**Background**

A joint purchasing body for municipal heating and water utilities is tendering for equipment for its members' pipe workshops. Fitters there bevel pipe ends and cut branches by hand. The members want a robotic cutting and welding cell: a six-axis robot on a floor track, with a tilting and turning positioner for the work. Plasma cutting comes first and wire welding later. About 200 cells a year are needed.

**Goals**

- Bevel the ends of steel pipe up to 406 mm across.
- Carry 12 kg on the robot's tool face, centred 80 mm in front of it, at a level reach of 1.8 m from swivel axis to wrist.
- Move the robot at least 2.5 m along the wall, at 0.8 m/s or faster.
- Hold 150 kg of work, centred 170 mm from the chuck's mounting face. Tilt it 80° either way and turn it once round without regripping.
- Repeat a torch position within 0.5 mm.
- Change the torch together with its lead without opening the arm.
- Stop a full-speed runaway at either end of the track while the drive still pushes.
- Hold every axis when power fails.
- Carry a 300 mm wire spool (ISO 544 S300) and a wire feeder.

**Constraints**

- The footprint, with all track movement but without the arm's swing, fits 6.0 m by 2.5 m.
- The work chuck is DIN 6350, size 500.
- The members' 105 A machine torch has a 36 mm shank. Its lead ends in a plug 46 mm across.
- The cell works indoors among sparks and grinding dust, two shifts a day, within a fence.
- The control cabinet, fence, welding torch and welding source are supplied separately.
- The maker is a machine builder with a plate shop and a nearby sand foundry. Its largest mill takes pieces up to 2.2 m long, and its tall welded frames can be 2 mm out of line.

## Design

**What the pipe and the torch ask for**

Cutting puts almost no force on the torch, so weight, speed and stops set the loads. The wrist must hold 12 kg. The positioner must hold 150 kg sideways when tilted, and the track must survive a runaway. Sparks and a stiff torch lead decide how the cables run.

**A robot that travels past a fixed table**

The positioner stands 1,265 mm in front of the track's centre line. A fixed robot covering the same line would need more reach. A 1.8 m arm covers 1.28 m along that line, and half the travel adds 1.25 m, so the fixed arm needs √(2.53² + 1.265²) = 2.8 m. That makes every joint heavier, so I move a smaller robot.

The arm has a 150 mm shoulder offset, a 760 mm lower arm, a 200 mm rise at the elbow and 1,082 mm to the wrist. Stretched level, it reaches 150 + 760 + √(200² + 1,082²) = 2,010 mm. A welded pedestal lifts its foot to 620 mm, near the table's 740 mm tilt axis.

**Torque from shoulder to wrist**

With estimated masses, the full stretch loads the shoulder with 9.81 × (45 × 0.38 + 50 × 0.85 + 24 × 1.40 + 6 × 1.90 + 12 × 2.04) = 1,270 N m. The terms are lower arm, elbow with its drives and the wire feeder, forearm, wrist and payload. A 2 kW motor on a 121:1 cycloidal reducer gives 1,200 N m continuously and 3,000 at the peak. Full stretch may therefore be passed through, but not held for long. At 1.8 m the load is about 1,190 N m.

The elbow has a smaller 126:1 reducer rated at 410 N m. A level forearm asks about the same, so there is no margin. The next size up would add weight at the end of the lower arm, where the shoulder has none to spare.

The swivel's motor stands beside a hollow reducer, which leaves the axis free for cables: 8.3 × 92/28 × 36.75 = 1,000 N m before losses, rated at 850. Its bearings take 2,450 N m of tilting in work. At rest, the stretched arm brings 1,270 + 137 × 9.81 × 0.15 = 1,470. Ramps must stay within the rest, emergency stops within 4,900.

At the wrist, the payload asks 12 × 9.81 × 0.18 = 21 N m, and the wrist's own 6 kg adds about 2.6. Bend gives 24 and roll 26. The bend and flange motors sit back in the forearm and drive strain wave reducers through toothed belts, which keeps the wrist slim. The roll wheel is split, and twelve springs turn its halves against each other with 12 × 124 N × 0.048 m = 71 N m, against 53 for a loaded start in 0.2 s, so the mesh has no play in work. A lapped bevel pair comes last at the flange.

**A way through for a 46 mm plug**

If the lead were fixed outside the wrist, it would wind round it. Instead it arches over the forearm, slides through a 50 mm guide ring and runs down the middle of wrist and flange. Every opening it passes is at least 48 mm. A split clamp holds the torch and comes off with it. The 1.7 m lead is gripped only at its ends, so its whole length takes up the twist, at most 360° / 1.7 m = 212° a metre. The buyer must confirm that the lead bears it. A separate 50 mm tube through the forearm stays free for a welding lead.

**Harness, chain and wire**

The arm's harness and the torch's extension rise through the swivel axis from a post inside the pedestal. Over 600 mm of free length takes the half turn each way, at under 300° a metre. The cables must be rated for that. An energy chain folds into the track bed and feeds the carriage.

The 15.7 kg wire spool rides on the turning head. At the elbow it would add 15.7 × 9.81 × 0.76 = 117 N m to the shoulder. The feeder sits behind the elbow.

**A 4.9 m bed from a 2.2 m mill**

The bed is 4,878 mm long, so it needs at least three sections. I make them 1,438, 1,998 and 1,438 mm long, from hollow sections welded to 20 mm sleepers. Steel strips under rails and rack are milled after welding, so weld distortion does not reach the guides. Fishplates join the sections, and jacking screws level them.

Wheels on plain beams would be simpler, but would bring play and wear to a cell that must repeat within 0.5 mm. I use two size 35 profile rails, six ball blocks and a rack. The drive gives 8.3 × 10 / 0.036 = 2,300 N before losses, rated at 2,000.

**Ending a runaway in 50 mm**

The moving mass, with the motor's inertia, counts as about 900 kg. At 1 m/s that is 450 J, and the drive's 5 kN peak adds 250 J over a 50 mm stroke. A rubber spring would end that stroke at twice its mean force, 28 kN. A hydraulic absorber rated at 1,000 J takes the 700 J at a mean of 14 kN. I allow 21 kN at its peak. The 120 × 80 × 8 post then sees 21 kN × 161.5 mm / 63,000 mm³ = 54 MPa at its foot. At 5,000 rpm the motor would bring 1.9 m/s and 1,600 J, so its amplifier must cap the speed.

**A table between two imperfect towers**

Hung from one tower, about 405 kg of table and work would bend the tilt reducer's bearings with 405 × 9.81 × 0.23 = 910 N m. A second tower shares that weight. As welded towers may be 2 mm out of line, the second bearing aligns itself, and its housing shifts 3 mm each way before it is tightened.

On its side, chuck and work ask (150 × 0.358 + 142 × 0.253) × 9.81 = 880 N m. Table and drive add an estimated 110. The tilt uses the shoulder's motor and reducer, rated here at 1,100. The table has a drive of the same kind as the swivel's.

The cutting current must not return through reducer bearings. An insulated brush on the back of the faceplate takes it to a cable through the hollow trunnion.

**What 200 cells a year allow**

This volume pays for sand patterns but not for metal dies. Base and table housing are cast iron, the turning head ductile iron, and the moving arm's housings A356 aluminium. Castings get 1.5° of draft and, on most machined faces, 3 mm to take off. Frames are laser-cut S235 plate and sawn tube; the seats on track bed and pedestal are milled after welding. Shafts are turned, and gears are hobbed and case hardened. Motors, reducers, bearings, rails, rack, chain, chuck, torch and plasma source are bought.

**Order of building and service**

Bed, rails and carriage come first, then pedestal, base and head, lower arm and elbow. Forearm and roll gear are built on the bench. The wrist follows, then the harness, and only then the covers that close over it. In the positioner the near bearing housing is tightened only once cradle and table drive hang in place. Two hatches reach the cable ties in the pedestal, and the gear chambers have grease ports.

**Check against the brief**

- Pipe up to 406 mm: the chuck's jaws hold it; cut quality to be tested.
- 12 kg at 1.8 m: to be tested. Shoulder and bend have about 1% in hand and the elbow none, on estimated masses. Before release the parts must be weighed, and the forearm lightened if the sums stand.
- Track: met, 2.8 m at 1 m/s.
- 150 kg of work: about 990 of 1,100 N m by estimate; to be tested. Work centred further out must be lighter.
- Tilt and turn: met, 95° either way and two turns in all.
- Repeat within 0.5 mm: to be tested.
- Torch change: met, 48 mm openings for a 46 mm plug.
- Runaway: 700 of 1,000 J at 1 m/s by calculation; to be tested. The weld at the post's foot must be inspected after any crash.
- Power failure: every motor has a spring-closed brake; holding at full load to be tested.
- Spool and feeder: met, with a 330 mm case for the 300 mm spool. The feeder is unplugged while the plasma torch is fitted.
- Footprint: met, 5.27 by 2.25 m, chain and torch cleaner included.
- Chuck and torch: met; the faceplate has a 420 mm spigot and M16 threads on 458 mm, the clamp a 36 mm bore.
- Dust and sparks: seals, sleeves and covers are fitted; two-shift life to be tested.

Two weak spots remain beyond the brief. The shoulder's polyurethane stops hold the drive's peak, but would not take a full-speed runaway unharmed. The controller's limits must prevent that. Its supplier must still confirm safety-rated ones, or the pads must grow. And if the tilt is driven onto one of its stops at the peak, up to 3,000 / 0.09 = 33 kN reaches the near bearing, which must then be inspected. Its static rating is under 20 kN, so before release a spherical roller bearing 22214 with separate seals must replace it.

design.py (build123d, millimetres) builds the pieces and their assembly, and ends with product, the parts list, where each made piece names the folder of its shop programs. Its other words: bodies: what moves as one, the first standing still; joins: how the copies of a body hold; joints: a tree, each at 0 in the pose drawn; stops: copies that meet at the end of a range; couples: gears, screws, belts and cables; followers: pushed along until they touch; cables: drawn only; order: each copy with the way it comes from, and how far; show: about six seconds of the product at work; stands: false if it is held, hung or bolted down; mounted: what a wall, door or bench holds; pushed: stays until it is moved on; yearly: how many are made in a year; spec: the ratings, loads, sizes and flows of such a product; drives: what moves each axis; tools: tool points with their payload; harnesses: wires and cables with their ends, holds and runs, cut to length. Part 1 of 5:

FILE: design.py
"""Robot cutting and welding cell: a six-axis through-arm robot on a floor track, and a tilt and turn positioner."""

import math
from bisect import bisect
from collections import defaultdict
from contextlib import contextmanager
from functools import cache
from itertools import accumulate
from typing import NamedTuple

from build123d import *


# ---------------------------------------------------------------- axes
FOOT_Z = 620
SHOULDER_X, SHOULDER_Z = 150, 505
LOWER_ARM = 760
ELBOW_RISE = 200
FOREARM = 1082
FLANGE_X = 100
TORCH_REACH = 330
PASSAGE = 50
POSITIONER_AT = (-150, -1265)
TILT_Z = 740
TRAVEL = (-1350, 1450)

POSE = {"swivel": 42.5, "shoulder": -13, "elbow": -22, "roll": 0, "bend": -81, "flange": 0, "tilt": 71, "table": -68}
LIMITS = {"swivel": (-180, 180), "shoulder": (-105, 155), "elbow": (-86, 160), "roll": (-150, 150),
          "bend": (-135, 90), "flange": (-210, 210), "tilt": (-95, 95), "table": (-360, 360)}

# The frames of the links: x forward, y to the robot's left.
FLOOR = Location()
BASE = Pos(0, 0, FOOT_Z) * Rot(0, 0, 180)
HEAD = BASE * Rot(0, 0, POSE["swivel"])
ARM = HEAD * Pos(SHOULDER_X, 0, SHOULDER_Z) * Rot(0, POSE["shoulder"], 0)
ELBOW = ARM * Pos(0, 0, LOWER_ARM) * Rot(0, -POSE["elbow"], 0)
FORE = ELBOW * Pos(0, 0, ELBOW_RISE) * Rot(POSE["roll"], 0, 0)
WRIST = FORE * Pos(FOREARM, 0, 0) * Rot(0, -POSE["bend"], 0)
TOOL = WRIST * Pos(FLANGE_X, 0, 0) * Rot(POSE["flange"], 0, 0)
STAND = Pos(*POSITIONER_AT, 0)
CRADLE = STAND * Pos(0, 0, TILT_Z) * Rot(0, -POSE["tilt"], 0)
TABLE = CRADLE * Rot(0, 0, POSE["table"])

# ---------------------------------------------------------------- shop sizes
STOCK = 3  # left on castings for machining
DRAFT = 1.5
PLAY = 0.04  # off the diameter of every pilot
NIP = 0.1  # left open beside a clamped bearing ring, so that the screws bear on the ring
LEAD = 0.6  # lead-in chamfer
EDGE_BREAK = 0.3  # on cut edges that a hand meets
SEAL_LEAD = 20  # degrees, where a shaft enters its seal: DIN 3760
OVERRUN = 1.5  # degrees from the end of a range to its stop
G3_8 = 16.662
PITCH = {3: 0.5, 4: 0.7, 5: 0.8, 6: 1, 8: 1.25, 10: 1.5, 12: 1.75, 16: 2, G3_8: 1.337, 20: 1.5, 50: 3}
CLEAR = {3: 3.4, 4: 4.5, 5: 5.5, 6: 6.6, 8: 9, 10: 11, 12: 13.5, 16: 17.5}
HEAD_D = {3: 5.5, 4: 7, 5: 8.5, 6: 10, 8: 13, 10: 16, 12: 18, 16: 24}  # ISO 4762
# Screws are class 12.9 and set with thread locker. Covers, grease plugs and the faces round gear chambers are set in liquid gasket
HEX_KEY = {3: 2.5, 4: 3, 5: 4, 6: 5, 8: 6, 10: 8, 12: 10, 16: 14}
DRILL_POINT = 140
CENTRE = [(0, 0)]
WAYS = {"+X": (1, 0, 0), "-X": (-1, 0, 0), "+Y": (0, 1, 0), "-Y": (0, -1, 0), "+Z": (0, 0, 1), "-Z": (0, 0, -1)}


# ---------------------------------------------------------------- catalogue sizes of the drives
class Motor(NamedTuple):
    """An AC servo motor. Its flange's face is z = 0, the shaft points up and the sockets toward +x."""
    square: float
    flange: float
    pilot: float
    circle: float
    screw: int
    shaft: float
    reach: float
    key: float
    stator: float
    brake: float
    encoder: float
    encoder_d: float

    @property
    def spigot(self):
        return min(6, self.flange / 2)

    @property
    def waist(self):
        """Across the body's cut corners, which clear the heads of its screws."""
        return self.circle - HEAD_D[self.screw] - 2

    def sockets(self):
        """Diameter, height and the x of the mouth: for power and brake, then for the encoder."""
        (power, signal), proud = ((26, 16), 16) if self.square > 60 else ((12, 10), 4)
        return [(power, -self.stator - self.brake / 2, min(self.waist, self.square - 4) / 2 + proud),
                (signal, -self.stator - self.brake - signal / 2 - 2, self.encoder_d / 2 + proud)]


class Cycloid(NamedTuple):
    """A cycloidal reducer with its main bearings. The seat of its case is z = 0, and the output looks up."""
    d: float
    flange: float
    pilot: float
    back: float
    output_d: float
    output: float
    bore: float
    case_screws: tuple  # circle, count, size
    output_screws: tuple


LARGE_MOTOR = Motor(180, 16, 114.3, 200, 12, 35, 55, 10, 128, 46, 40, 100)
MEDIUM_MOTOR = Motor(130, 12, 110, 145, 8, 22, 55, 6, 93, 40, 32, 90)
SMALL_MOTOR = Motor(40, 5, 30, 46, 4, 8, 17, 3, 44, 22, 34, 36)
# The hollow reducer's bearings take 2450 N m of tilting in work, to which the controller keeps the arm's ramps, and 4900 in an emergency stop.
HOLLOW_REDUCER = Cycloid(250, 24, 210, 24, 198, 50, 96, (232, 12, 10), (150, 9, 12))
LARGE_REDUCER = Cycloid(221, 25, 186, 33, 166, 47, 52, (204, 12, 10), (140, 12, 10))
SMALL_REDUCER = Cycloid(159, 20, 130, 25, 118, 40, 34, (145, 12, 6), (96, 9, 8))


# ---------------------------------------------------------------- sketches and plain solids
def sign(out):
    return 1 if out[0] == "+" else -1


def opposite(out):
    return ("-" if out[0] == "+" else "+") + out[1]


def point(out, level, spot=(0, 0)):
    """The point at that level along an axis; spot is its other two coordinates, in the order x, y, z."""
    u, v = spot
    return Vector({"X": (level, u, v), "Y": (u, level, v), "Z": (u, v, level)}[out[1]])


def facing(out, level, spot=(0, 0), turn=0):
    """A place whose z looks along out."""
    return Plane(point(out, level, spot), WAYS["+Y" if out[1] == "X" else "+X"], WAYS[out]).location * Rot(0, 0, turn)


def polar(radius, angle, about=(0, 0)):
    return about[0] + radius * math.cos(math.radians(angle)), about[1] + radius * math.sin(math.radians(angle))


def ring(circle, count, about=(0, 0), start=None):
    first = 180 / count if start is None else start
    return [polar(circle / 2, first + 360 * k / count, about) for k in range(count)]


def grid(us, vs):
    return [(u, v) for u in us for v in vs]


def pair(spacing, middle=0):
    return middle - spacing / 2, middle + spacing / 2


def row(count, pitch, middle=0):
    return [middle + pitch * (k - (count - 1) / 2) for k in range(count)]


def oblong(us, vs, r=0):
    (u0, u1), (v0, v1) = us, vs
    return [(u0 + r, v0 + r, r), (u1 - r, v0 + r, r), (u1 - r, v1 - r, r), (u0 + r, v1 - r, r)]


def disc(d, about=(0, 0)):
    return [(*about, d / 2)]


def inset(circles, by):
    return [(u, v, r - by) for u, v, r in circles]


def swung(circles, angle, about=(0, 0)):
    """The outline turned so that its first axis points that way from about."""
    return [(*polar(v, angle + 90, polar(u, angle, about)), r) for u, v, r in circles]


def outline(circles, out="+Z", level=0):
    """The face that a band wraps, led anticlockwise round circles (u, v, radius); a negative radius is a hollow."""
    if len(circles) == 1:
        return Face(Wire.make_circle(circles[0][2], Plane(point(out, level, circles[0][:2]), z_dir=WAYS[out])))
    after = circles[1:] + circles[:1]
    normals = [math.degrees(math.atan2(b[1] - a[1], b[0] - a[0]) - math.acos((a[2] - b[2]) / math.dist(a[:2], b[:2])))
               for a, b in zip(circles, after)]
    edges = []
    for k, (a, b) in enumerate(zip(circles, after)):
        first, last = normals[k - 1], normals[k]
        if a[2]:
            sweep = (last - first) % 360 - (360 if a[2] < 0 else 0)
            edges.append(Edge.make_three_point_arc(*(point(out, level, polar(a[2], first + sweep * f, a)) for f in (0, 0.5, 1))))
        edges.append(Edge.make_line(point(out, level, polar(a[2], last, a)), point(out, level, polar(b[2], last, b))))
    return Face(Wire(edges))


def polygon(corners, out="+Z", level=0):
    return Face(Wire.make_polygon([point(out, level, corner) for corner in corners]))


def prism(circles, out, start, end):
    return Solid.extrude(outline(circles, out, start), point(out, end - start))


def drafted(circles, out, start, end, edge=0):
    """A prism that narrows by the foundry's draft from start to end, where its edge is rounded."""
    top = outline(inset(circles, abs(end - start) * math.tan(math.radians(DRAFT))), out, end)
    solid = Solid.make_loft([outline(circles, out, start).outer_wire(), top.outer_wire()], ruled=True)
    if edge:
        solid = solid.fillet(edge, solid.faces().sort_by(Axis((0, 0, 0), point(out, end - start)))[-1].edges())
    return solid


def parted(circles, axis, low, parting, high, edge=0):
    """Two drafted prisms, back to back on the mould's parting."""
    return drafted(circles, "+" + axis, parting, high, edge).fuse(drafted(circles, "+" + axis, parting, low, edge))


def block(xs, ys, zs):
    return Solid.make_box(xs[1] - xs[0], ys[1] - ys[0], zs[1] - zs[0], Plane((xs[0], ys[0], zs[0])))


def rod(d, out, start, end, about=(0, 0)):
    return prism(disc(d, about), out, start, end)


def raised(circles, out, start, end, mode=Mode.ADD):
    """Extrudes an outline in the part that is being built."""
    extrude(outline(circles, out, start), amount=abs(end - start), dir=point(out, end - start).normalized(), mode=mode)


def sunk(circles, out, start, end):
    raised(circles, out, start, end, Mode.SUBTRACT)


class Turned(NamedTuple):
    """A piece turned about z. outside and bore are steps (diameter, up to z), rising from start."""
    start: float
    outside: list
    bore: list = ()
    cones: tuple = (0, 0)  # what a lead-in for a lip seal takes off the radius, at the start and at the end

    @property
    def end(self):
        return self.outside[-1][1]

    def side(self, steps, way):
        """Corners (radius, z) of the outside (way 1) or the bore (-1); every edge that stands out has a lead-in."""
        corners, z = [], self.start
        for k, (d, top) in enumerate(steps):
            below, above = (min(LEAD, max(way * (d - steps[n][0]) / 4, 0)) if 0 <= n < len(steps) else LEAD for n in (k - 1, k + 1))
            corners += [(d / 2 - way * below, z)] * bool(below) + [(d / 2, z + below), (d / 2, top - above)]
            corners += [(d / 2 - way * above, top)] * bool(above)
            z = top
        for k, inward, cone in zip((0, -1), (1, -1), self.cones):
            if cone and way > 0:
                r, z = steps[k][0] / 2, corners[k][1]
                corners[k], corners[k + inward] = (r - cone, z), (r, z + inward * cone / math.tan(math.radians(SEAL_LEAD)))
        return corners

    def half(self):
        inner = self.side(self.bore, -1) if self.bore else [(0, self.start), (0, self.end)]
        return polygon(self.side(self.outside, 1) + inner[::-1], "-Y")


class Bent(NamedTuple):
    """A strip of sheet that is bent along its middle line, which is seen along an axis; it spans that axis."""
    line: list
    thickness: float
    radius: float
    axis: str
    span: tuple

    def headings(self):
        return [math.degrees(math.atan2(b[1] - a[1], b[0] - a[0])) for a, b in zip(self.line, self.line[1:])]

    def turns(self):
        ways = self.headings()
        return [(b - a + 180) % 360 - 180 for a, b in zip(ways, ways[1:])]

    def circles(self):
        ways, half = self.headings(), self.thickness / 2
        middle, right, left = self.radius + half, [], []
        for corner, way, turn in zip(self.line[1:], ways, self.turns()):
            side = math.copysign(1, turn)
            centre = polar(middle / math.cos(math.radians(turn / 2)), way + turn / 2 + 90 * side, corner)
            right.append((*centre, side * middle + half))
            left.append((*centre, half - side * middle))
        first, last = ([(*polar(half, way + a, end), 0) for a in (-90, 90)] for way, end in ((ways[0], self.line[0]), (ways[-1], self.line[-1])))
        return [first[0], *right, *last, *left[::-1], first[1]]


def folded(strip):
    raised(strip.circles(), strip.axis, *strip.span)


def cut_edges(sheet, thickness):
    """The edges along both sides of a sheet's cut."""
    def across(edge):
        return math.isclose(edge.length, thickness, abs_tol=0.001)
    return [edge for face in sheet.faces() if any(map(across, face.edges())) for edge in face.edges() if not across(edge)]


class Gear(NamedTuple):
    module: float
    teeth: int
    backlash: float = 0.1

    @property
    def radius(self):
        return self.module * self.teeth / 2

    @property
    def tip_d(self):
        return self.module * (self.teeth + 2)

    def half_tooth(self, r):
        """Half the angle that a 20 degree involute tooth takes up at that radius."""
        pressure = math.radians(20)
        here = math.acos(min(1, self.radius * math.cos(pressure) / r))
        at_pitch = (math.pi * self.module / 2 - self.backlash) / (2 * self.radius)
        return math.degrees(at_pitch + math.tan(pressure) - pressure - math.tan(here) + here)

    def gaps(self, z):
        """The gaps between the teeth; the first tooth points along +x."""
        root, past = self.radius - 1.25 * self.module, self.tip_d / 2 + 0.15 * self.module
        foot = max(root + 0.1, self.radius * math.cos(math.radians(20)))
        radii = [foot + (past - foot) * f for f in (0, 0.45, 1)]
        near = [Vector(*polar(r, self.half_tooth(r)), z) for r in (root, *radii)]
        far = [Vector(*polar(r, 360 / self.teeth - self.half_tooth(r)), z) for r in (root, *radii)]
        lines = [(near[-1], far[-1]), (far[1], far[0]), (far[0], near[0]), (near[0], near[1])]
        gap = Face(Wire([*(Edge.make_three_point_arc(*flank[1:]) for flank in (near, far)), *(Edge.make_line(*ends) for ends in lines)]))
        return [gap.rotate(Axis.Z, 360 * k / self.teeth) for k in range(self.teeth)]


def toothed(gear, start, end):
    extrude(gear.gaps(start), amount=end - start, dir=(0, 0, 1), mode=Mode.SUBTRACT)


# ---------------------------------------------------------------- machined features
class Holes(NamedTuple):
    """Like holes in a face that looks along out. A tapped hole has the thread's size as d."""
    name: str
    out: str
    level: float
    spots: list
    d: float
    depth: float
    thread: float = 0
    through: bool = True
    sink: tuple = (0, 0)  # a counterbore's diameter and depth
    reamed: bool = False
    flat: bool = False  # sunk with a counterbore alone

    @property
    def drill(self):
        return round(self.d - PITCH[self.d] + 0.001, 1) if self.thread else self.d

    def cutter(self):
        r, (sink_d, sink) = self.drill / 2, self.sink
        tip = 0 if self.through or self.flat else r / math.tan(math.radians(DRILL_POINT / 2))
        corners = [(0, 0), *([(sink_d / 2, 0), (sink_d / 2, -sink)] if sink else []), (self.d / 2, -sink)]
        if 0 < self.thread < self.depth:
            corners += [(self.d / 2, -self.thread), (r, -self.thread), (r, -self.depth)]
        else:
            corners += [(self.d / 2, -self.depth)]
        return Solid.revolve(polygon(corners + [(0, -self.depth - tip)], "-Y"), 360, Axis.Z)

    def solids(self):
        cutter = self.cutter()
        return [facing(self.out, self.level, spot) * cutter for spot in self.spots]

    def seats(self):
        """Where the heads of screws bear."""
        return [facing(self.out, self.level - sign(self.out) * self.sink[1], spot) for spot in self.spots]

    def threads(self):
        return [{"male": False, "d": self.d, "pitch": PITCH[self.d], "from": list(point(self.out, self.level, spot)),
                 "to": list(point(self.out, self.level - sign(self.out) * self.thread, spot))} for spot in self.spots]


class Pocket(NamedTuple):
    """A milled floor at level that looks along out, with all cleared within its outline up to rise above it."""
    name: str
    out: str
    level: float
    circles: list
    rise: float
    band: float = 0  # how far in from the outline there is metal, if not all the way
    mouth: float = 0  # a fit: the height of its lead-in above the floor
    spigot: float = 0  # the diameter that is left standing in the middle; with a mouth, that is the fit

    def solids(self):
        if not self.mouth:
            span = self.out, self.level, self.level + sign(self.out) * self.rise
            room = prism(self.circles, *span)
            return [room.cut(rod(self.spigot, *span, self.circles[0][:2])) if self.spigot else room]
        u, v, r = self.circles[0]
        wall, far, lean = (self.spigot / 2, r, -2 * LEAD) if self.spigot else (r, 0, 2 * LEAD)
        half = [(far, 0), (wall, 0), (wall, self.mouth - LEAD), (wall + lean, self.mouth + LEAD), (far, self.mouth + LEAD)]
        return [facing(self.out, self.level, (u, v)) * Solid.revolve(polygon(half, "-Y"), 360, Axis.Z)]


class Rim(NamedTuple):
    """The outline of a face that looks along out, where a chamfer mill breaks the edge."""
    name: str
    out: str
    level: float
    circles: list

    def edges(self, part):
        plane = Plane(facing(self.out, self.level))
        return min(part.faces().filter_by(plane), key=lambda face: abs(plane.to_local_coords(face.center()).Z)).outer_wire().edges()


def tapped(name, out, level, spots, size, length, through=False):
    return Holes(name, out, level, spots, size, length + (0 if through else 3 * PITCH[size]), length, through)


def cleared(name, out, level, spots, size, depth, sink=0):
    return Holes(name, out, level, spots, CLEAR[size], depth, sink=(HEAD_D[size] + (1 if size < 8 else 2), sink) if sink else (0, 0))


def dowelled(name, out, level, spots, d, depth, through=True):
    return Holes(name, out, level, spots, d, depth, through=through, reamed=True)


def faced(name, out, level, d, about=(0, 0), core=0, rise=STOCK + 1):
    return Pocket(name, out, level, disc(d, about), rise, (d - core) / 2 if core else 0)


def bored(name, out, level, d, depth, about=(0, 0), core=0, fit=True):
    """A bore that goes depth into the face at level; core is the hole that is there before."""
    return Pocket(name, out, level - sign(out) * depth, disc(d, about), depth, (d - core) / 2 if core else 0, depth if fit else 0)


def machine(*features):
    """Cuts the pockets side by side, then all holes, in the part that is being built."""
    for side in (*WAYS, None):
        if cutters := [solid for f in features if (f.out if isinstance(f, Pocket) else None) == side for solid in f.solids()]:
            add(cutters, mode=Mode.SUBTRACT)


def case_spots(unit, about=(0, 0)):
    return ring(*unit.case_screws[:2], about)


def output_spots(unit, about=(0, 0)):
    return ring(*unit.output_screws[:2], about, start=0)


def output_pin(unit, about=(0, 0)):
    return [polar(unit.output_screws[0] / 2 - 22, 90, about)]


def motor_spots(motor, about=(0, 0)):
    return ring(motor.circle, 4 if motor.square > 60 else 2, about, 45)


def pilot_bore(d):
    """A wide bore is finished with an end mill, and gets more play."""
    return d + 1.5 * PLAY * (d >= 100)


def case_seat(unit, out, level, about, core):
    """Pilot bore and threads for a reducer's case."""
    return [bored("reducer pilot", out, level, pilot_bore(unit.pilot), unit.back + 2, about, core),
            tapped("reducer case", out, level, case_spots(unit, about), unit.case_screws[2], 18)]


def motor_seat(motor, out, level, about, depth, core):
    return [bored("motor pilot", out, level, pilot_bore(motor.pilot), depth, about, core),
            tapped("motor flange", out, level, motor_spots(motor, about), motor.screw, 2 * motor.screw)]


def grease_port(out, level, spot, depth, rise=STOCK + 1):
    return [faced("grease plug seat", out, level, 18, spot, rise=rise), Holes("grease port", out, level, [spot], 8, depth, min(depth, 12))]


EARTH_FOOT, EARTH_COLLAR = 10, 4
FLANGE_NUTS = {6: (10, 14.2, 1.1), 10: (15, 21.8, 1.5)}  # DIN 6923, as high as the thread's size: across flats, flange, its thickness


def earth_thread(out, level, spot, wall=0):
    return tapped("earth stud", out, level, [spot], 6, wall or EARTH_FOOT + 2, through=bool(wall))


# ---------------------------------------------------------------- flowing bodies
def section(x, y0, y1, z0, z1, n, mid, slope):
    """The outline across X at x, widest at height mid. n, above and below: 2 an ellipse, 6 nearly square."""
    y, half, edges = (y0 + y1) / 2, (y1 - y0) / 2, []
    for high, power in zip((z1 - mid, z0 - mid), n):
        lean = min(slope * abs(high), 0.6 * half)
        turns = [k * math.pi / 400 for k in range(401)]
        rise = [abs(math.sin(t)) ** (2 / power) if 0 < k < 400 else 0 for k, t in enumerate(turns)]
        fine = [Vector(x, y + (half - lean * r) * math.copysign(abs(math.cos(t)) ** (2 / power), math.cos(t)), mid + high * r)
                for t, r in zip(turns, rise)]
        run = [0, *accumulate((b - a).length for a, b in zip(fine, fine[1:]))]
        spots = [(bisect(run, s := run[-1] * k / 12) - 1, s) for k in range(1, 12)]
        points = [fine[0], *(fine[i] + (fine[i + 1] - fine[i]) * ((s - run[i]) / (run[i + 1] - run[i])) for i, s in spots), fine[-1]]
        ways = [Vector(0, -lean, way * high).normalized() * (run[-1] / 12) for way in (1, -1)]
        edges.append(Edge.make_spline(points, ways, parameters=list(range(13)), scale=False))
    return Wire(edges)


def even(rows, count=18):
    """Rows at even steps, on curves that pass through the given ones and never overshoot them."""
    steps = [b[0] - a[0] for a, b in zip(rows, rows[1:])]
    rates = [[(v - u) / h for u, v in zip(a, b)] for a, b, h in zip(rows, rows[1:], steps)]
    slopes = [rates[0], *([2 * p * q / (p + q) if p * q > 0 else 0 for p, q in zip(a, b)] for a, b in zip(rates, rates[1:])), rates[-1]]
    out = []
    for i in range(count):
        s, k = i * sum(steps) / (count - 1), 0
        while k < len(steps) - 1 and s > steps[k]:
            s, k = s - steps[k], k + 1
        t, h = s / steps[k], steps[k]
        out.append([(1 + 2 * t) * (1 - t) ** 2 * a + t * (1 - t) ** 2 * h * p + t * t * (3 - 2 * t) * b + t * t * (t - 1) * h * q
                    for a, b, p, q in zip(rows[k], rows[k + 1], slopes[k], slopes[k + 1])])
    return out


def flowing(rows, mid, at):
    """A smooth solid along X through rows (x, y0, y1, z0, z1, n above, n below), parted at height mid."""
    slope = math.tan(math.radians(DRAFT + 0.5))
    return Solid.make_loft([at * section(*r[:5], r[5:], mid, slope) for r in even(rows)])


ALONG_Z = Plane((0, 0, 0), x_dir=(0, 0, 1), z_dir=(0, 1, 0))  # rows: z, then x from and to, then y
ALONG_X = Plane((0, 0, 0), x_dir=(1, 0, 0), z_dir=(0, -1, 0))  # rows: x, then z from and to, then -y


# ================================================================ the arm's castings
# The harness runs in a corrugated sleeve, which saddles hold.
SLEEVE_D, SADDLE_PITCH, SADDLE_H, SADDLE_T = 38, 54, 46, 20

# ---------------------------------------------------------------- base
FOOT, FOOT_T = 380, 22
FOOT_SPOTS = grid(pair(320), pair(320))
BASE_D, BASE_WALL = 340, 10
SWIVEL_SEAT = 200
BASE_DECK = SWIVEL_SEAT - HOLLOW_REDUCER.output
BASE_TOP, BASE_CEILING = BASE_DECK + 5, BASE_DECK - 20  # the deck keeps the screw seat's thickness out to the wall
DUCT_X, DUCT_W, DUCT_H = -270, 216, 132
PANEL_Z = 64
PANEL_SPOTS = grid(row(3, 92), pair(107))
TUBE_D, TUBE_FLANGE_D = 68, 100
FOOT_BOLTS = cleared("foot bolts", "+Z", FOOT_T, FOOT_SPOTS, 16, FOOT_T)
BASE_BOLTS = cleared("reducer output", "-Z", BASE_CEILING, output_spots(HOLLOW_REDUCER), 12, BASE_DECK - BASE_CEILING)
FOOT_DOWELS = dowelled("dowels", "-Z", 0, [(-165, 125), (165, -125)], 12, FOOT_T + 3)
BASE_EARTH = earth_thread("+Z", FOOT_T, (-165, -125))
# The swivel's stop is a pin that the head's dog pushes along a slot, so that the head turns a little more than once
STOP_R, STOP_PIN_D, STOP_FOOT, DOG_W, DOG_T = 210, 20, (32, 6), 24, 20
STOP_PAD_Z, STOP_GUIDE_T = DUCT_H + 1, 12
STOP_SLIDE = ((DOG_W + STOP_PIN_D) / 2 + STOP_R * math.sin(math.radians(OVERRUN))) / math.cos(math.radians(OVERRUN))
STOP_PIN = Turned(-STOP_FOOT[1], [(STOP_FOOT[0], -0.2), (STOP_PIN_D, 35)])
STOP_GUIDE_BOLTS = cleared("base", "+Z", STOP_PAD_Z + STOP_GUIDE_T, grid(pair(54, -STOP_R), pair(96)), 10, STOP_GUIDE_T)
BASE_CUTS = [
    Pocket("foot", "-Z", 0, oblong((DUCT_X - 20, FOOT / 2 + 14), pair(FOOT + 28), 42), STOCK + 1, 135),
    Pocket("datum edge", "-Z", 14, oblong((FOOT / 2 - 1, FOOT / 2 + 24), pair(110), 11), 15),
    faced("screw seat", "-Z", BASE_CEILING, 176, core=90),
    faced("top", "+Z", BASE_TOP, 236, core=90),
    bored("output pilot", "+Z", BASE_TOP, pilot_bore(HOLLOW_REDUCER.output_d), BASE_TOP - BASE_DECK, core=90),
    bored("cable way", "+Z", BASE_DECK, TUBE_FLANGE_D + 4, 21, core=90, fit=False),
    *(faced("bolt seat", "+Z", FOOT_T, 36, spot) for spot in FOOT_SPOTS),
    FOOT_BOLTS._replace(out="-Z", level=0), BASE_BOLTS, FOOT_DOWELS,
    faced("earth seat", "+Z", FOOT_T, 22, BASE_EARTH.spots[0]), BASE_EARTH,
    Pocket("stop pad", "+Z", STOP_PAD_Z, oblong(pair(80, -STOP_R), pair(160), 11), STOCK + 1),
    Pocket("stop slot", "+Z", STOP_PAD_Z - STOP_FOOT[1], [(-STOP_R, y, STOP_FOOT[0] / 2 + 0.5) for y in pair(2 * STOP_SLIDE)], STOP_FOOT[1]),
    tapped("stop guide", "+Z", STOP_PAD_Z, STOP_GUIDE_BOLTS.spots, 10, 21, through=True),
    Pocket("panel face", "-X", DUCT_X, oblong(pair(DUCT_W + 30), (-15, DUCT_H + 15), 42), STOCK + 4),
    tapped("panel", "-X", DUCT_X, [(y, PANEL_Z + z) for y, z in PANEL_SPOTS], 5, 12),
]


@cache
def base_outside():
    with BuildPart() as base:
        add(drafted(oblong(pair(FOOT), pair(FOOT), 28), "+Z", -STOCK, FOOT_T + 2, edge=4))
        add(drafted(disc(BASE_D), "+Z", 0, BASE_DECK, edge=10))
        add(drafted(disc(228), "+Z", BASE_CEILING, BASE_TOP + STOCK))
        add(drafted(oblong((DUCT_X - 5, -100), pair(DUCT_W), 14), "+Z", -STOCK, DUCT_H, edge=6))
        add(drafted(oblong(pair(76, -STOP_R), pair(140), 8), "+Z", DUCT_H - 10, STOP_PAD_Z + STOCK))
        rib = Solid.make_loft([outline(oblong((140, 210), pair(16), 6), "+Z", FOOT_T).outer_wire(),
                               outline(oblong((140, 165), pair(11), 4), "+Z", 115).outer_wire()], ruled=True)
        add([rib.rotate(Axis.Z, side * angle) for side in (1, -1) for angle in (32, 58, 122)])
    return base.part


@cache
def base_room():
    with BuildPart() as room:
        add(drafted(disc(BASE_D - 2 * BASE_WALL), "+Z", -STOCK, BASE_CEILING, edge=10))
        add(drafted(disc(176 - 4), "+Z", BASE_DECK, BASE_CEILING - STOCK), mode=Mode.SUBTRACT)
        add(drafted(disc(96), "+Z", 100, BASE_TOP + 35))
        raised(oblong(pair(166), pair(96, PANEL_Z), 14), "-X", -100, DUCT_X - 20)
    return room.part


def make_base():
    with BuildPart() as base:
        add(base_outside())
        add(base_room(), mode=Mode.SUBTRACT)
        machine(*BASE_CUTS)
    return base.part


def make_stop_pin():
    with BuildPart() as pin:
        revolve(STOP_PIN.half(), Axis.Z)
    return pin.part


def make_stop_guide():
    with BuildPart() as guide:
        with BuildSketch(Plane((-STOP_R, 0, STOP_PAD_Z))):
            RectangleRounded(76, 136, 8)
            SlotOverall(2 * STOP_SLIDE + STOP_PIN_D, STOP_PIN_D + 0.5, rotation=90, mode=Mode.SUBTRACT)
        extrude(amount=STOP_GUIDE_T)
        machine(STOP_GUIDE_BOLTS)
    return guide.part


# ---------------------------------------------------------------- hollow drive, shared by swivel and table
CENTRE_GEAR, DRIVE_PINION = Gear(2, 92), Gear(2, 28)
PINION_AT = (-CENTRE_GEAR.radius - DRIVE_PINION.radius, 0)
# Depths behind the reducer's seat.
INPUT_BACK, GEAR_BACK, CHAMBER_BACK, LID_BACK, MOTOR_BACK = 42, 55, 60, 82, 94
TUBE_SEAL = (TUBE_D, 85, 8)
CHAMBER_PORTS = [(25, 75), (-40, -78)]  # grease goes in at one and out at the other


def hollow_drive_cuts(out, seat):
    """Seats for the reducer, its gears, the cable tube's seal and the motor, in a housing whose reducer looks along out."""
    back, s = opposite(out), sign(out)
    return [
        *case_seat(HOLLOW_REDUCER, out, seat, (0, 0), 184),
        bored("gear chamber", out, seat - s * 26, 196, CHAMBER_BACK - 26, core=180, fit=False),
        faced("chamber floor", out, seat - s * CHAMBER_BACK, 190, core=56),
        bored("seal seat", out, seat - s * CHAMBER_BACK, TUBE_SEAL[1], TUBE_SEAL[2], core=56),
        bored("tube way", out, seat - s * (CHAMBER_BACK + TUBE_SEAL[2]), TUBE_D + 4, 15, core=56, fit=False),
        Pocket("motor face", back, seat - s * MOTOR_BACK, oblong(pair(144, PINION_AT[0]), pair(144), 24), STOCK + 1),
        *motor_seat(MEDIUM_MOTOR, back, seat - s * MOTOR_BACK, PINION_AT, 8, 50),
        bored("pinion well", back, seat - s * (MOTOR_BACK - 8), 66, 58, PINION_AT, 52, fit=False),
        faced("well floor", back, seat - s * 28, 60, PINION_AT),
    ]


def hollow_drive_room(out, seat):
    s = sign(out)
    return drafted(disc(190), "+Z", seat + s * STOCK * 2, seat - s * (CHAMBER_BACK - STOCK)).fuse(
        drafted(disc(64), "+Z", seat - s * 40, seat - s * (LID_BACK + 35)),
        drafted(disc(60, PINION_AT), "+Z", seat - s * MOTOR_BACK, seat - s * 31),
        drafted(disc(104, PINION_AT), "+Z", seat - s * (MOTOR_BACK - 5), seat - s * (MOTOR_BACK + 35)))


def hollow_drive_bosses(out, seat):
    s = sign(out)
    return [drafted(disc(100), "+Z", seat - s * 50, seat - s * LID_BACK, edge=2),
            drafted(oblong(pair(138, PINION_AT[0]), pair(138), 22), "+Z", seat - s * 15, seat - s * (MOTOR_BACK + STOCK))]


# ---------------------------------------------------------------- turning head
DRUM_D, DRUM_LOW, HEAD_PARTING, DECK_Z = 392, 162, 215, 278
SHOULDER = (SHOULDER_X, SHOULDER_Z)
SHOULDER_D, BOSS_D = 256, 268
SHOULDER_SEAT, SHOULDER_MOTOR = -118, -45
EAR_Y = (SHOULDER_SEAT + 4, SHOULDER_MOTOR - 4)
TOWER = [(222, 0, 0, 186), (290, 20, -4, 187), (382, 63, -16, 187), (440, 87, -26, 187), (510, 100, -40, 187)]  # z, centre, radius
TOWER_WALL = 14
SWEEP = [(175, 272), (116, 322), (74, 378), (34, 432), (-8, 482), (EAR_Y[1], 506)]  # the wall's edge: y, z
LEDGE_Z, LEDGE_Y = 284, -233
LEDGE_SADDLE_X, LEDGE_SADDLE_Y, TIE_PLATE_Y = -12, -217, -172
TRAY_Z = 282
TRAY_SPOTS = grid(pair(90, -18), pair(50, 128))  # the accessory pad: four M10, 18 deep
HEAD_PORTS = [*(grease_port("+Z", DECK_Z - 1, spot, 18) for spot in ((-30, 72), (84, -12))),  # in at one, out at the other
              grease_port("+Z", SHOULDER_Z + BOSS_D / 2 - 2, (SHOULDER_X, -70), 60)]
# The shoulder's stop: a lug on the lower arm has a pad on each flank, which meets an anvil of the head squarely, half a degree beyond the range.
# The drive's peak, 17 kN there, squeezes the pad at 9 MPa by about 3, or one degree; the arm has three and a half before it meets anything else.
LUG_R, LUG_W, LUG_Y, PAD_OVERRUN = 175, 56, -79, 0.5
STOP_PAD = (60, 40, 15)
ANVIL_FACE, ANVIL_R, ANVIL_Y = LUG_W / 2 + STOP_PAD[2], LUG_R + STOP_PAD[0] / 2 + 3, (EAR_Y[0], -68)
ANVILS = [(90 - limit + side * PAD_OVERRUN, side) for limit, side in zip(LIMITS["shoulder"], (1, -1))]
ANVIL = [(110, ANVIL_FACE, 0), (ANVIL_R - 3, ANVIL_FACE + 3, 3), (ANVIL_R - 10, ANVIL_FACE + 20, 10), (135, 115, 0), (110, 90, 0)]
DOG_X, DOG_Z = STOP_R - DOG_T / 2, 195
DOG_BOLTS = cleared("head", "+X", DOG_X + DOG_T, grid(pair(44), [DOG_Z]), 12, DOG_T)
DOG_THREADS = tapped("dog", "+X", DOG_X, DOG_BOLTS.spots, 12, 19, through=True)
HEAD_CUTS = [
    faced("skirt", "-Z", DRUM_LOW, DRUM_D + 6, core=350),
    faced("reducer seat", "-Z", SWIVEL_SEAT, 262, core=184),
    *hollow_drive_cuts("-Z", SWIVEL_SEAT),
    Pocket("accessory pad", "+Z", TRAY_Z, oblong((-82, 46), (84, 172), 18), STOCK + 1),
    tapped("accessory pad", "+Z", TRAY_Z, TRAY_SPOTS, 10, 18),
    Pocket("ledge", "+Z", LEDGE_Z, oblong(pair(78, LEDGE_SADDLE_X), (LEDGE_Y - 4, -150), 11), STOCK + 1),
    tapped("saddle and tie plate", "+Z", LEDGE_Z, grid(pair(SADDLE_PITCH, LEDGE_SADDLE_X), (LEDGE_SADDLE_Y, TIE_PLATE_Y)), 6, 12),
    *(cut for port in HEAD_PORTS for cut in port),
    Pocket("dog seat", "-Z", HEAD_PARTING + 1, oblong((DOG_X, DOG_X + 24), pair(110), 11), 42),
    faced("reducer seat", "-Y", SHOULDER_SEAT, BOSS_D + 4, SHOULDER, 144),
    Pocket("gate", "-Y", LEDGE_Y - 5, oblong(pair(90, -30), pair(50, HEAD_PARTING), 12), STOCK + 2),
    *case_seat(LARGE_REDUCER, "-Y", SHOULDER_SEAT, SHOULDER, 144),
    faced("motor face", "+Y", SHOULDER_MOTOR, 238, SHOULDER, 100),
    *motor_seat(LARGE_MOTOR, "+Y", SHOULDER_MOTOR, SHOULDER, 15, 100),
]


@cache
def head_tower():
    """The ear that carries the shoulder, and the wall that sweeps down from it in front of the motor."""
    with BuildPart() as tower:
        loft([outline(disc(2 * r, (x, y)), "+Z", z) for z, x, y, r in TOWER])
        raised(oblong((28, 400), (EAR_Y[0], 300), 14), "+Z", 200, 600, Mode.INTERSECT)
        bay = Solid.make_loft([outline(disc(2 * (r - TOWER_WALL), (x, y)), "+Z", z).outer_wire() for z, x, y, r in TOWER])
        add(bay & block((0, 400), (EAR_Y[1], 300), (DECK_Z - 8, 600)), mode=Mode.SUBTRACT)
        with BuildSketch(Plane.YZ):
            with BuildLine():
                Spline(*SWEEP)
                Polyline(SWEEP[-1], (EAR_Y[1], 600), (300, 600), (300, SWEEP[0][1]), SWEEP[0])
            make_face()
        extrude(amount=400, mode=Mode.SUBTRACT)
        sunk(disc(242, SHOULDER), "+Y", EAR_Y[1], 200)
        sunk(swung(oblong((90, 260), (-ANVIL_FACE, 120), 4), ANVILS[1][0], SHOULDER), "+Y", SHOULDER_SEAT, LUG_Y + 5)  # the lug's way
        raised(disc(BOSS_D, SHOULDER), "+Y", SHOULDER_SEAT - STOCK, EAR_Y[1])
        raised(disc(234, SHOULDER), "+Y", EAR_Y[1], SHOULDER_MOTOR + STOCK)
        for angle, side in ANVILS:
            raised(swung([(u, side * v, r) for u, v, r in ANVIL[::side]], angle, SHOULDER), "+Y", *ANVIL_Y)
        add(drafted([(66, 310, 16), (130, 310, 16), (120, 346, 16), (66, 362, 16)], "+Y", EAR_Y[0] - 1, EAR_Y[1] - 14, edge=6), mode=Mode.SUBTRACT)
    return tower.part


@cache
def head_drum():
    with BuildPart() as drum:
        add(drafted(disc(DRUM_D), "+Z", HEAD_PARTING, DECK_Z, edge=8))
        add(drafted(disc(DRUM_D), "+Z", HEAD_PARTING, DRUM_LOW - STOCK))
        add(drafted(oblong((-130, 70), (LEDGE_Y - 6, -60), 24), "+Z", HEAD_PARTING, LEDGE_Z - 4, edge=6))
        add(drafted(oblong(pair(73, LEDGE_SADDLE_X), (LEDGE_Y + 4, -156), 9), "+Z", DECK_Z - 20, LEDGE_Z + STOCK))
        add(drafted(oblong((-78, 42), (88, 168), 15), "+Z", DECK_Z - 20, TRAY_Z + STOCK))
        add(drafted(oblong((180, DOG_X + STOCK + 1), pair(80), 5), "+Z", HEAD_PARTING, DOG_Z - 19))
        add(hollow_drive_bosses("-Z", SWIVEL_SEAT))
    return drum.part


@cache
def head_room():
    """The skirt's inside, with a ring of lightening round the gear chamber, and the room of the hollow drive."""
    with BuildPart() as room:
        add(drafted(disc(DRUM_D - 22), "+Z", DRUM_LOW - STOCK - 1, DECK_Z - 12, edge=8))
        for keep in (disc(258), disc(96, PINION_AT), oblong((100, 200), pair(14), 5), oblong(pair(14), (-200, 200), 5)):
            add(drafted(keep, "+Z", DECK_Z, SWIVEL_SEAT - STOCK), mode=Mode.SUBTRACT)
        add(drafted(oblong((-80, 44), (86, 200), 15), "+Z", DECK_Z, TRAY_Z - 32), mode=Mode.SUBTRACT)
        add(drafted(oblong(pair(76, LEDGE_SADDLE_X), (-200, -155), 8), "+Z", DECK_Z, LEDGE_Z - 24), mode=Mode.SUBTRACT)
        add(hollow_drive_room("-Z", SWIVEL_SEAT))
    return room.part


def ledge_pocket():
    return drafted(oblong((-118, 58), (LEDGE_Y + 4, -198), 12), "+Z", HEAD_PARTING, LEDGE_Z - 22, edge=6)


def shoulder_room():
    return rod(150, "+Y", SHOULDER_SEAT - 10, SHOULDER_MOTOR - 14, SHOULDER).fuse(rod(106, "+Y", SHOULDER_SEAT, SHOULDER_MOTOR + 10, SHOULDER))


def make_turning_head():
    with BuildPart() as head:
        add(head_drum())
        add(head_tower())
        add([head_room(), ledge_pocket(), shoulder_room()], mode=Mode.SUBTRACT)
        machine(*HEAD_CUTS, DOG_THREADS)
    return head.part


def make_swivel_dog():
    side = [(DOG_W / 2 - 2, STOP_PAD_Z + STOP_GUIDE_T + 5, 2), (DOG_W / 2 + 6, DOG_Z - 24, -6), (34, DOG_Z - 10, 6), (34, DOG_Z + 12, 6)]
    with BuildPart() as dog:
        raised(side + [(-y, z, r) for y, z, r in side[::-1]], "+X", DOG_X, DOG_X + DOG_T)
        machine(DOG_BOLTS)
    return dog.part


# ---------------------------------------------------------------- lower arm
ARM_PARTING = -163
ARM_ROWS = [(0, -122, 122, -200, -126, 5, 4), (100, -116, 98, -212, -127, 5, 4), (190, -114, 58, -238, -146, 5, 4),
            (300, -120, 40, -258, -149, 5, 4), (430, -122, 30, -256, -149, 5, 4), (540, -114, 32, -222, -140, 5, 4),
            (640, -96, 56, -186, -118, 5, 4), (760, -88, 88, -173, -104, 5, 4)]
ARM_ROOM_ROWS = [(140, -102, 66, -212, -146, 3, 4), (190, -104, 47, -228, -156, 3, 4), (300, -110, 30, -248, -158, 3, 4),
                 (430, -112, 20, -246, -158, 3, 4), (540, -104, 22, -212, -150, 3, 4), (645, -85, 46, -175, -128, 3, 4)]
ARM_WINDOWS, ARM_WINDOW_D = [(-46, 300), (-50, 430)], 56
ELBOW_AT, ELBOW_D = (0, LOWER_ARM), 188
ELBOW_SEAT, ELBOW_MOTOR = -95, 15
ARM_SADDLES, ARM_SADDLE_X, ARM_SADDLE_Y = (310, 430), -42, (-276, -268)
ARM_FACE_Y = ARM_ROWS[3][4]
LUG_FOOT_Y, PAD_AT = -126, (LUG_Y - STOP_PAD[1] / 2, LUG_R)
PAD_BOLTS = Holes("lug", "+Z", STOP_PAD[2], grid([0], pair(34)), CLEAR[6], STOP_PAD[2], sink=(11.5, 12))
LUG_THREADS = [tapped("stop pad", out, sign(out) * LUG_W / 2, [(PAD_AT[0], LUG_R + v) for _, v in PAD_BOLTS.spots], 6, 12) for out in ("+X", "-X")]
# The elbow's stop: the head of an M12 screw in the lower arm meets one of two like it in the elbow housing
ELBOW_STOP_R, ELBOW_STOP_ANGLE = 112, -142
ELBOW_STOP = tapped("elbow stop", "+Y", ELBOW_SEAT - 15, [polar(ELBOW_STOP_R, ELBOW_STOP_ANGLE, ELBOW_AT)], 12, 23)
ARM_EARTH = earth_thread("-Y", -242, (-10, 520))
SCREW_RING_T, PIN = 5, (8, 28)
# Beside a pilot or a round dowel stands a diamond pin. Its lands lie across the line between the two, whose distance may stray by 0.1
DIAMOND_SHANK, DIAMOND_LAND, DIAMOND_WAIST = 10, 1.6, 6
DIAMOND_TIGHT = 0.02  # its p6 shank in the reamed hole


class Hub(NamedTuple):
    """An end of the lower arm: a cup over the reducer, and a dish outside for the ring of screws."""
    unit: Cycloid
    about: tuple
    d: float
    seat: float
    outer: float
    web: float

    @property
    def output(self):
        return self.seat - self.unit.output

    @property
    def dish(self):
        return self.output - self.web

    @property
    def rim(self):
        return self.seat - 3

    def bolts(self):
        return cleared("reducer output", "-Y", self.dish, output_spots(self.unit, self.about), self.unit.output_screws[2], self.web)

    def dowel(self):
        return dowelled("dowel", "+Y", self.output, output_pin(self.unit, self.about), PIN[0], self.web + STOCK)

    def port(self):
        return tapped("grease port", "-Y", self.dish, [self.about], 8, self.web, through=True)

    def cup(self):
        return drafted(disc(self.unit.d, self.about), "+Y", self.rim + STOCK + 1, self.output + 5 + STOCK)

    def recess(self):
        return parted(disc(self.unit.output_d + 16, self.about), "Y", self.outer - 30, self.outer - 1, self.dish - STOCK, edge=4)

    def cuts(self):
        return [faced("hub rim", "+Y", self.rim, self.d + 6, self.about, self.unit.d - 10),
                bored("cup", "+Y", self.rim, self.unit.d + 6, self.rim - self.output - 5, self.about, self.unit.d - 10, fit=False),
                faced("cup floor", "+Y", self.output + 5, self.unit.d, self.about),
                bored("output pilot", "+Y", self.output + 5, pilot_bore(self.unit.output_d), 5, self.about),
                faced("screw seat", "-Y", self.dish, self.unit.output_d, self.about), self.bolts(), self.dowel(), self.port()]


ARM_HUBS = [Hub(LARGE_REDUCER, (0, 0), SHOULDER_D, SHOULDER_SEAT, -206, 20), Hub(SMALL_REDUCER, ELBOW_AT, ELBOW_D, ELBOW_SEAT, -178, 18)]
ARM_CUTS = [
    *ARM_HUBS[0].cuts(), *ARM_HUBS[1].cuts(),
    Pocket("gate", "-Y", ARM_PARTING + 22, oblong(pair(80), (-SHOULDER_D / 2 - 24, -SHOULDER_D / 2 + 2.5), 11), 66),
    *(Pocket("lug flank", "+Y", LUG_FOOT_Y + 4, oblong(pair(24, x), pair(92, LUG_R), 11), LUG_Y - LUG_FOOT_Y - 3) for x in pair(LUG_W + 24)),
    tapped("accessories", "+Y", ARM_FACE_Y, grid(pair(76, -48), row(3, 20, 362)), 6, 11, through=True),
    faced("elbow stop seat", "+Y", ELBOW_STOP.level, 32, ELBOW_STOP.spots[0]), ELBOW_STOP,
    faced("earth seat", "-Y", ARM_EARTH.level, 30, ARM_EARTH.spots[0]), ARM_EARTH,
    *(Pocket("saddle pad", "-Y", y, oblong(pair(96, ARM_SADDLE_X), pair(44, z), 12), STOCK + 1) for y, z in zip(ARM_SADDLE_Y, ARM_SADDLES)),
    *(tapped("saddle", "-Y", y, grid(pair(SADDLE_PITCH, ARM_SADDLE_X), [z]), 6, 12) for y, z in zip(ARM_SADDLE_Y, ARM_SADDLES)),
]

@cache
def arm_outside():
    with BuildPart() as arm:
        add(flowing(ARM_ROWS, ARM_PARTING, ALONG_Z))
        for hub in ARM_HUBS:
            add(drafted(disc(hub.d, hub.about), "+Y", ARM_PARTING, hub.rim + STOCK).fuse(
                drafted(disc(hub.d, hub.about), "+Y", ARM_PARTING, hub.outer, edge=12)))
            add(hub.cup(), mode=Mode.SUBTRACT)
        add(drafted(oblong(pair(84), (118, LUG_R + 42), 14), "+Y", ARM_PARTING + 2, LUG_FOOT_Y, edge=5))
        add(drafted(oblong(pair(LUG_W + 10), pair(69, LUG_R), 6), "+Y", ARM_PARTING + 2, LUG_Y))
        add(drafted(disc(28, ELBOW_STOP.spots[0]), "+Y", ARM_PARTING, ELBOW_STOP.level + STOCK))
        add(drafted(disc(26, ARM_EARTH.spots[0]), "+Y", -200, ARM_EARTH.level - STOCK))
        for y, z in zip(ARM_SADDLE_Y, ARM_SADDLES):
            add(drafted(oblong(pair(86, ARM_SADDLE_X), pair(34, z), 10), "+Y", -200, y - STOCK))
    return arm.part


@cache
def arm_room():
    with BuildPart() as room:
        add(flowing(ARM_ROOM_ROWS, ARM_PARTING - 5, ALONG_Z))
        sunk(oblong((-172, -120), (100, 230), 12), "+X", -130, 90)  # the wall is thicker under the lug
        add([drafted(disc(ARM_WINDOW_D + 2, spot), "+Y", -190, -110) for spot in ARM_WINDOWS])
    return room.part


def make_lower_arm():
    with BuildPart() as arm:
        add(arm_outside())
        add([arm_room(), *(hub.recess() for hub in ARM_HUBS)], mode=Mode.SUBTRACT)
        machine(*ARM_CUTS, *LUG_THREADS)
    return arm.part


def make_stop_pad():
    """Polyurethane, bonded to a steel plate on which its screws bear."""
    length, width, height = STOP_PAD
    with BuildPart() as pad:
        raised(oblong(pair(width), pair(length), 4), "+Z", 0, height)
        fillet(pad.faces().sort_by(Axis.Z)[-1].edges(), 1.5)
        machine(PAD_BOLTS)
    return pad.part


def make_window_plug():
    with BuildPart() as plug:
        revolve(Turned(-8, [(ARM_WINDOW_D + 2, 0), (ARM_WINDOW_D + 6, 2)]).half(), Axis.Z)
        sunk(disc(ARM_WINDOW_D - 6), "+Z", -8, -1)
    return plug.part


def screw_ring_bolts(unit):
    return cleared("reducer output", "+Z", SCREW_RING_T, output_spots(unit), unit.output_screws[2], SCREW_RING_T)


def make_screw_ring(unit):
    """Spreads the full preload of a hub's screws over the aluminium, at about 110 MPa; friction then holds five times the rated torque."""
    circle, _, size = unit.output_screws
    with BuildPart() as plate:
        with BuildSketch():
            Circle(circle / 2 + size + 2)
            Circle(circle / 2 - size - 4, mode=Mode.SUBTRACT)
        extrude(amount=SCREW_RING_T)
        machine(screw_ring_bolts(unit))
    return plate.part


# ---------------------------------------------------------------- elbow housing
ROLL_AT = (0, ELBOW_RISE)
ROLL_GEAR, ROLL_PINION = Gear(2, 57), Gear(2, 25)
ROLL_DRIVE_AT = (-ROLL_GEAR.radius - ROLL_PINION.radius, ELBOW_RISE)
ROLL_BEARING, TAIL_SEAL, NECK_SEAL = (90, 130, 16), (85, 100, 9), (100, 120, 8)  # bore, outside, width
BARREL_D, BARREL_REAR, BARREL_FRONT, BARREL_WALL = 160, 255, 430, 11
BULKHEAD, ROLL_CHAMBER = (363, 381), 120
ROLL_SEAT = BARREL_FRONT - 2 - ROLL_BEARING[2]
GEARHEAD_PILOT, GEARHEAD_CIRCLE = 56, 70
INLET_AT = (-178, ELBOW_RISE)
BARREL = [(*ROLL_AT, BARREL_D / 2), (*INLET_AT, 48)]
BARREL_NOSE = [(*ROLL_AT, BARREL_D / 2 - 1), (-98, ELBOW_RISE, 48)]
COVER_SPOTS = [*(polar(BARREL_D / 2 - 5.5, a, ROLL_AT) for a in (-35, 35, 98)), *(polar(42.5, a, INLET_AT) for a in (115, 245)),
               (-95, ELBOW_RISE - 58), (-95, ELBOW_RISE + 58), polar(42.5, 180, INLET_AT)]
GUSSET_ROWS = [(0, -88, 88, -10, 90, 4, 4), (100, -68, 92, -10, 90, 4, 4), (200, -30, 104, -14, 90, 4, 3), (250, -4, 112, -20, 88, 4, 3),
               (300, 26, 150, -28, 84, 4, 3), (360, 70, 176, -34, 70, 3, 3), (420, 126, 180, -26, 36, 2.5, 2.5)]
GUSSET_ROOM_ROWS = [(100, -56, 81, 0, 80, 4, 3), (200, -19, 94, -4, 80, 4, 3), (250, 8, 102, -10, 78, 4, 3),
                    (300, 40, 146, -17, 73, 3.5, 3), (345, 74, 165, -21, 62, 3, 3)]
FEEDER_PAD_X = -102
FEEDER_PAD_SPOTS = grid((-70, -15), pair(50))
ELBOW_PORTS = [grease_port("-Z", -ELBOW_D / 2 + 3, (-10, -40), 19, 7), grease_port("+Y", BARREL_D / 2 - 2, (395, ELBOW_RISE), 20),
               grease_port("+X", BARREL_FRONT, (-100, ELBOW_RISE), 25)]
ELBOW_DOG_GAP = 2 * math.degrees(math.asin(HEAD_D[12] / 2 / ELBOW_STOP_R)) + OVERRUN
ELBOW_DOGS = tapped("elbow dogs", "-Y", ELBOW_SEAT, [polar(ELBOW_STOP_R, ELBOW_STOP_ANGLE - limit + side * ELBOW_DOG_GAP)
                                                     for limit, side in zip(LIMITS["elbow"], (1, -1))], 12, 23)
OUTLET_AT, OUTLET_D = (150, 25), 30  # the elbow motor's leads come down the hollow gusset and out here
BARREL_CLIP_THREAD = tapped("lead clip", "-Y", INLET_AT[0] - 46, [(272, ELBOW_RISE)], 6, BARREL_WALL - 1, through=True)
ELBOW_CUTS = [
    faced("motor face", "+Y", ELBOW_MOTOR, ELBOW_D + 4, core=96),
    *motor_seat(MEDIUM_MOTOR, "+Y", ELBOW_MOTOR, (0, 0), 29, 96),
    *ELBOW_PORTS[1],
    faced("outlet face", "+Y", ELBOW_MOTOR, 52, OUTLET_AT),
    bored("outlet", "+Y", ELBOW_MOTOR, OUTLET_D, 18, OUTLET_AT),
    *(faced("dog seat", "-Y", ELBOW_SEAT, 36, spot) for spot in ELBOW_DOGS.spots), ELBOW_DOGS,
    faced("reducer seat", "-Y", ELBOW_SEAT, ELBOW_D + 4, core=116),
    *case_seat(SMALL_REDUCER, "-Y", ELBOW_SEAT, (0, 0), 116),
    Pocket("clip seat", "-Y", BARREL_CLIP_THREAD.level, oblong((261, 283), pair(44, ELBOW_RISE), 6), STOCK), BARREL_CLIP_THREAD,
    Pocket("front face", "+X", BARREL_FRONT, inset(BARREL_NOSE, -5), STOCK + 1),
    bored("bearing seat", "+X", BARREL_FRONT, pilot_bore(ROLL_BEARING[1]), BARREL_FRONT - ROLL_SEAT, ROLL_AT, 108),
    bored("gear chamber", "+X", ROLL_SEAT, ROLL_CHAMBER, ROLL_SEAT - BULKHEAD[1], ROLL_AT, 108, fit=False),
    faced("chamber floor", "+X", BULKHEAD[1], ROLL_CHAMBER - 4, ROLL_AT, 78),
    bored("seal seat", "+X", BULKHEAD[1], TAIL_SEAL[1], TAIL_SEAL[2], ROLL_AT, 78),
    bored("shaft way", "+X", BULKHEAD[1] - TAIL_SEAL[2], TAIL_SEAL[0] + 6, 14, ROLL_AT, 78, fit=False),
    ELBOW_PORTS[2][1],
    tapped("retainer", "+X", BARREL_FRONT, ring(144, 8, ROLL_AT), 5, 12),
    Pocket("cover face", "-X", BARREL_REAR, inset(BARREL, -2), STOCK + 1, BARREL_WALL + 5),
    tapped("cover", "-X", BARREL_REAR, COVER_SPOTS, 4, 10),
    Pocket("gearhead seat", "-X", BULKHEAD[0], oblong(pair(68, ROLL_DRIVE_AT[0]), pair(68, ELBOW_RISE), 11), STOCK + 1),
    bored("gearhead pilot", "-X", BULKHEAD[0], GEARHEAD_PILOT, 43, ROLL_DRIVE_AT),
    tapped("gearhead", "-X", BULKHEAD[0], ring(GEARHEAD_CIRCLE, 4, ROLL_DRIVE_AT), 5, 11),
    *ELBOW_PORTS[0],
]
FEEDER_PAD_CUTS = [Pocket("feeder pad", "-X", FEEDER_PAD_X, oblong((-100, 20), pair(100), 12), STOCK + 4),
                   tapped("feeder bracket", "-X", FEEDER_PAD_X, FEEDER_PAD_SPOTS, 8, 16)]


def barrel(wall, rear, front):
    """The roll drive's housing: straight behind, then narrowing on its right side toward the nose."""
    sections = [(BARREL, rear), (BARREL, BARREL_REAR + 30), (BARREL_NOSE, BARREL_FRONT + STOCK)]
    whole = Solid.make_loft([outline(inset(circles, wall), "+X", x).outer_wire() for circles, x in sections], ruled=True)
    return whole & block((rear, front), (-300, 100), (0, 400))


@cache
def elbow_outside():
    with BuildPart() as elbow:
        add(flowing(GUSSET_ROWS, 0, ALONG_X))
        add(parted(disc(ELBOW_D), "Y", ELBOW_SEAT - STOCK, 0, ELBOW_MOTOR + STOCK))
        add(barrel(0, BARREL_REAR - STOCK, BARREL_FRONT + STOCK))
        add(parted(oblong((FEEDER_PAD_X - 5, -60), pair(84), 8), "Y", -88, 0, 6, edge=3))
        add([drafted([(x, z, 15.5), (0.7 * x, 0.7 * z, 18)], "+Y", 0, ELBOW_SEAT - STOCK) for x, z in ELBOW_DOGS.spots])
        add(drafted(disc(46, OUTLET_AT), "+Y", 0, ELBOW_MOTOR + STOCK))
    return elbow.part


@cache
def elbow_rooms():
    with BuildPart() as hub:
        add(drafted(disc(122), "+Y", -40, ELBOW_SEAT - 35))
        add(drafted(disc(104), "+Y", -20, ELBOW_MOTOR + 35))
        add(parted(disc(152), "Y", -68, -40, -13, edge=5))
    with BuildPart() as drive:
        add(barrel(BARREL_WALL, BARREL_REAR - 45, BULKHEAD[0] - STOCK))
        add(flowing(GUSSET_ROOM_ROWS, 20, ALONG_X))
        raised(disc(TAIL_SEAL[0] - 1, ROLL_AT), "+X", BULKHEAD[0] - 10, BULKHEAD[1] + 10)
        raised(disc(GEARHEAD_PILOT - 5, ROLL_DRIVE_AT), "+X", BULKHEAD[0] - 10, ROLL_SEAT - 9)
        raised(oblong((ROLL_DRIVE_AT[0], -46), pair(20, ELBOW_RISE)), "+X", BULKHEAD[1] + STOCK, ROLL_SEAT - 9)
        raised(disc(ROLL_CHAMBER - 2 * STOCK, ROLL_AT), "+X", BULKHEAD[1] + STOCK, BARREL_FRONT + 45)
    return [hub.part, drive.part]


def make_elbow_housing():
    with BuildPart() as elbow:
        add(elbow_outside())
        add(elbow_rooms(), mode=Mode.SUBTRACT)
        machine(*ELBOW_CUTS, *FEEDER_PAD_CUTS)
    return elbow.part


# ---------------------------------------------------------------- forearm
ROOT_X, ROOT_PILOT = BARREL_FRONT + 13, 4
ROLL_SPOTS = ring(72, 8)
# A tube walls the passage off from the drives. The wrist's wires lie on top of it, in a groove through the roll axis
LINER_D, LINER_X, GROOVE_W, GROOVE_R = PASSAGE + 5, (195, 802), 13, 39
LINER_SEAL, DUST_RING_W, TUBE_CLIP_EYE = (LINER_D, 63, 5), 12, 33.5
BEND_AT = (FOREARM, 0)
FORK = [(584, 6, 24), (810, -418, -400), (*BEND_AT, 56), (790, -194, 300), (590, 76, 30)]
FORK_Y, WEB_Y, GAP_Y, FORK_RIM = 82, 63, 57, 9
FORK_WINDOW = [(840, 0, 38), (970, 0, GAP_Y), (FOREARM + 70, 0, GAP_Y), (970, 0, GAP_Y)]
NECK_ROWS = [(ROOT_X - STOCK, -57, 57, -57, 57, 2, 2), (510, -55, 56, -56, 56, 2, 2), (580, -56, 84, -72, 72, 2.6, 2.6),
             (700, -50, 80, -70, 70, 2.6, 2.6), (800, -40, 60, -62, 62, 2.6, 2.6), (900, -14, 40, -40, 40, 2.6, 2.6)]
BEND_PILOT, BEND_FLANGE_D = 70, 90
BEND_SPOTS = ring(81, 6, start=0)
WRIST_MOTOR_Z = 66
# Each motor stands where its stock HTD 5M belt, 1000 or 860 long, is taut with the plate in the middle of its slots
WRIST_MOTORS = {"+Y": (647, WRIST_MOTOR_Z), "-Y": (718, WRIST_MOTOR_Z)}  # the flange's on the left, the bend's on the right
PLATE_SPOTS = grid(pair(72), pair(32))
CHEEK_SPOTS = [(564.5, 42), (610, 101.5), (700, 101.5), (790, 101.5), polar(295.5, 79.5, (790, -194)), (970, 73.6), polar(51.5, 80, BEND_AT),
               polar(51.5, -100, BEND_AT), (960, -33), (810, -13.5), (700, -13.5), (610, -13.5)]


def cheek_cuts(out):
    s, (x, z) = sign(out), WRIST_MOTORS[out]
    return [Pocket("cover face", out, s * FORK_Y, inset(FORK, -3), STOCK + 1, FORK_RIM + 8),
            tapped("cover", out, s * FORK_Y, CHEEK_SPOTS, 4, 10),
            faced("flange seat", out, s * WEB_Y, BEND_FLANGE_D + 1, BEND_AT, rise=3),
            bored("bend pilot", out, s * WEB_Y, BEND_PILOT, 8, BEND_AT),
            tapped("bend flange", out, s * WEB_Y, [(FOREARM + u, v) for u, v in BEND_SPOTS], 4, WEB_Y - GAP_Y, through=True),
            Pocket("motor plate seat", out, s * WEB_Y, oblong(pair(94, x), pair(56, z), 7), 3),
            tapped("motor plate", out, s * WEB_Y, [(x + u, z + v) for u, v in PLATE_SPOTS], 4, 8, through=True)]


FOREARM_CUTS = [
    *cheek_cuts("+Y"), *cheek_cuts("-Y"),
    faced("root face", "-X", ROOT_X, 122, core=54),
    bored("root pilot", "-X", ROOT_X, pilot_bore(NECK_SEAL[0]), ROOT_PILOT, core=54),
    tapped("roll shaft", "-X", ROOT_X + ROOT_PILOT, ROLL_SPOTS, 6, 14),
]
LINER_THREAD = tapped("set screw", "+Y", 57, [(ROOT_X + 20, 0)], 6, 29, through=True)
BAY_THREAD = tapped("tie mount", "+Y", WEB_Y + 2, [(WRIST_MOTORS["+Y"][0] - 12, 22)], 6, 10, through=True)  # under the window it comes in by
FOREARM_HOLES = [LINER_THREAD, BAY_THREAD, Holes("driver access", "-Y", -WEB_Y - 2, BAY_THREAD.spots, 14, 10),
                 tapped("accessories", "+Z", 107, grid(pair(18, 812), pair(100)), 6, 14)]


@cache
def forearm_outside():
    with BuildPart() as forearm:
        add(parted(inset(FORK, -2), "Y", -FORK_Y - STOCK, 0, FORK_Y + STOCK))
        add(flowing(NECK_ROWS, 0, ALONG_X))
        for s in (1, -1):
            add(drafted(inset(FORK, FORK_RIM), "+Y", s * (FORK_Y + STOCK + 1), s * (WEB_Y + 2)), mode=Mode.SUBTRACT)
    return forearm.part
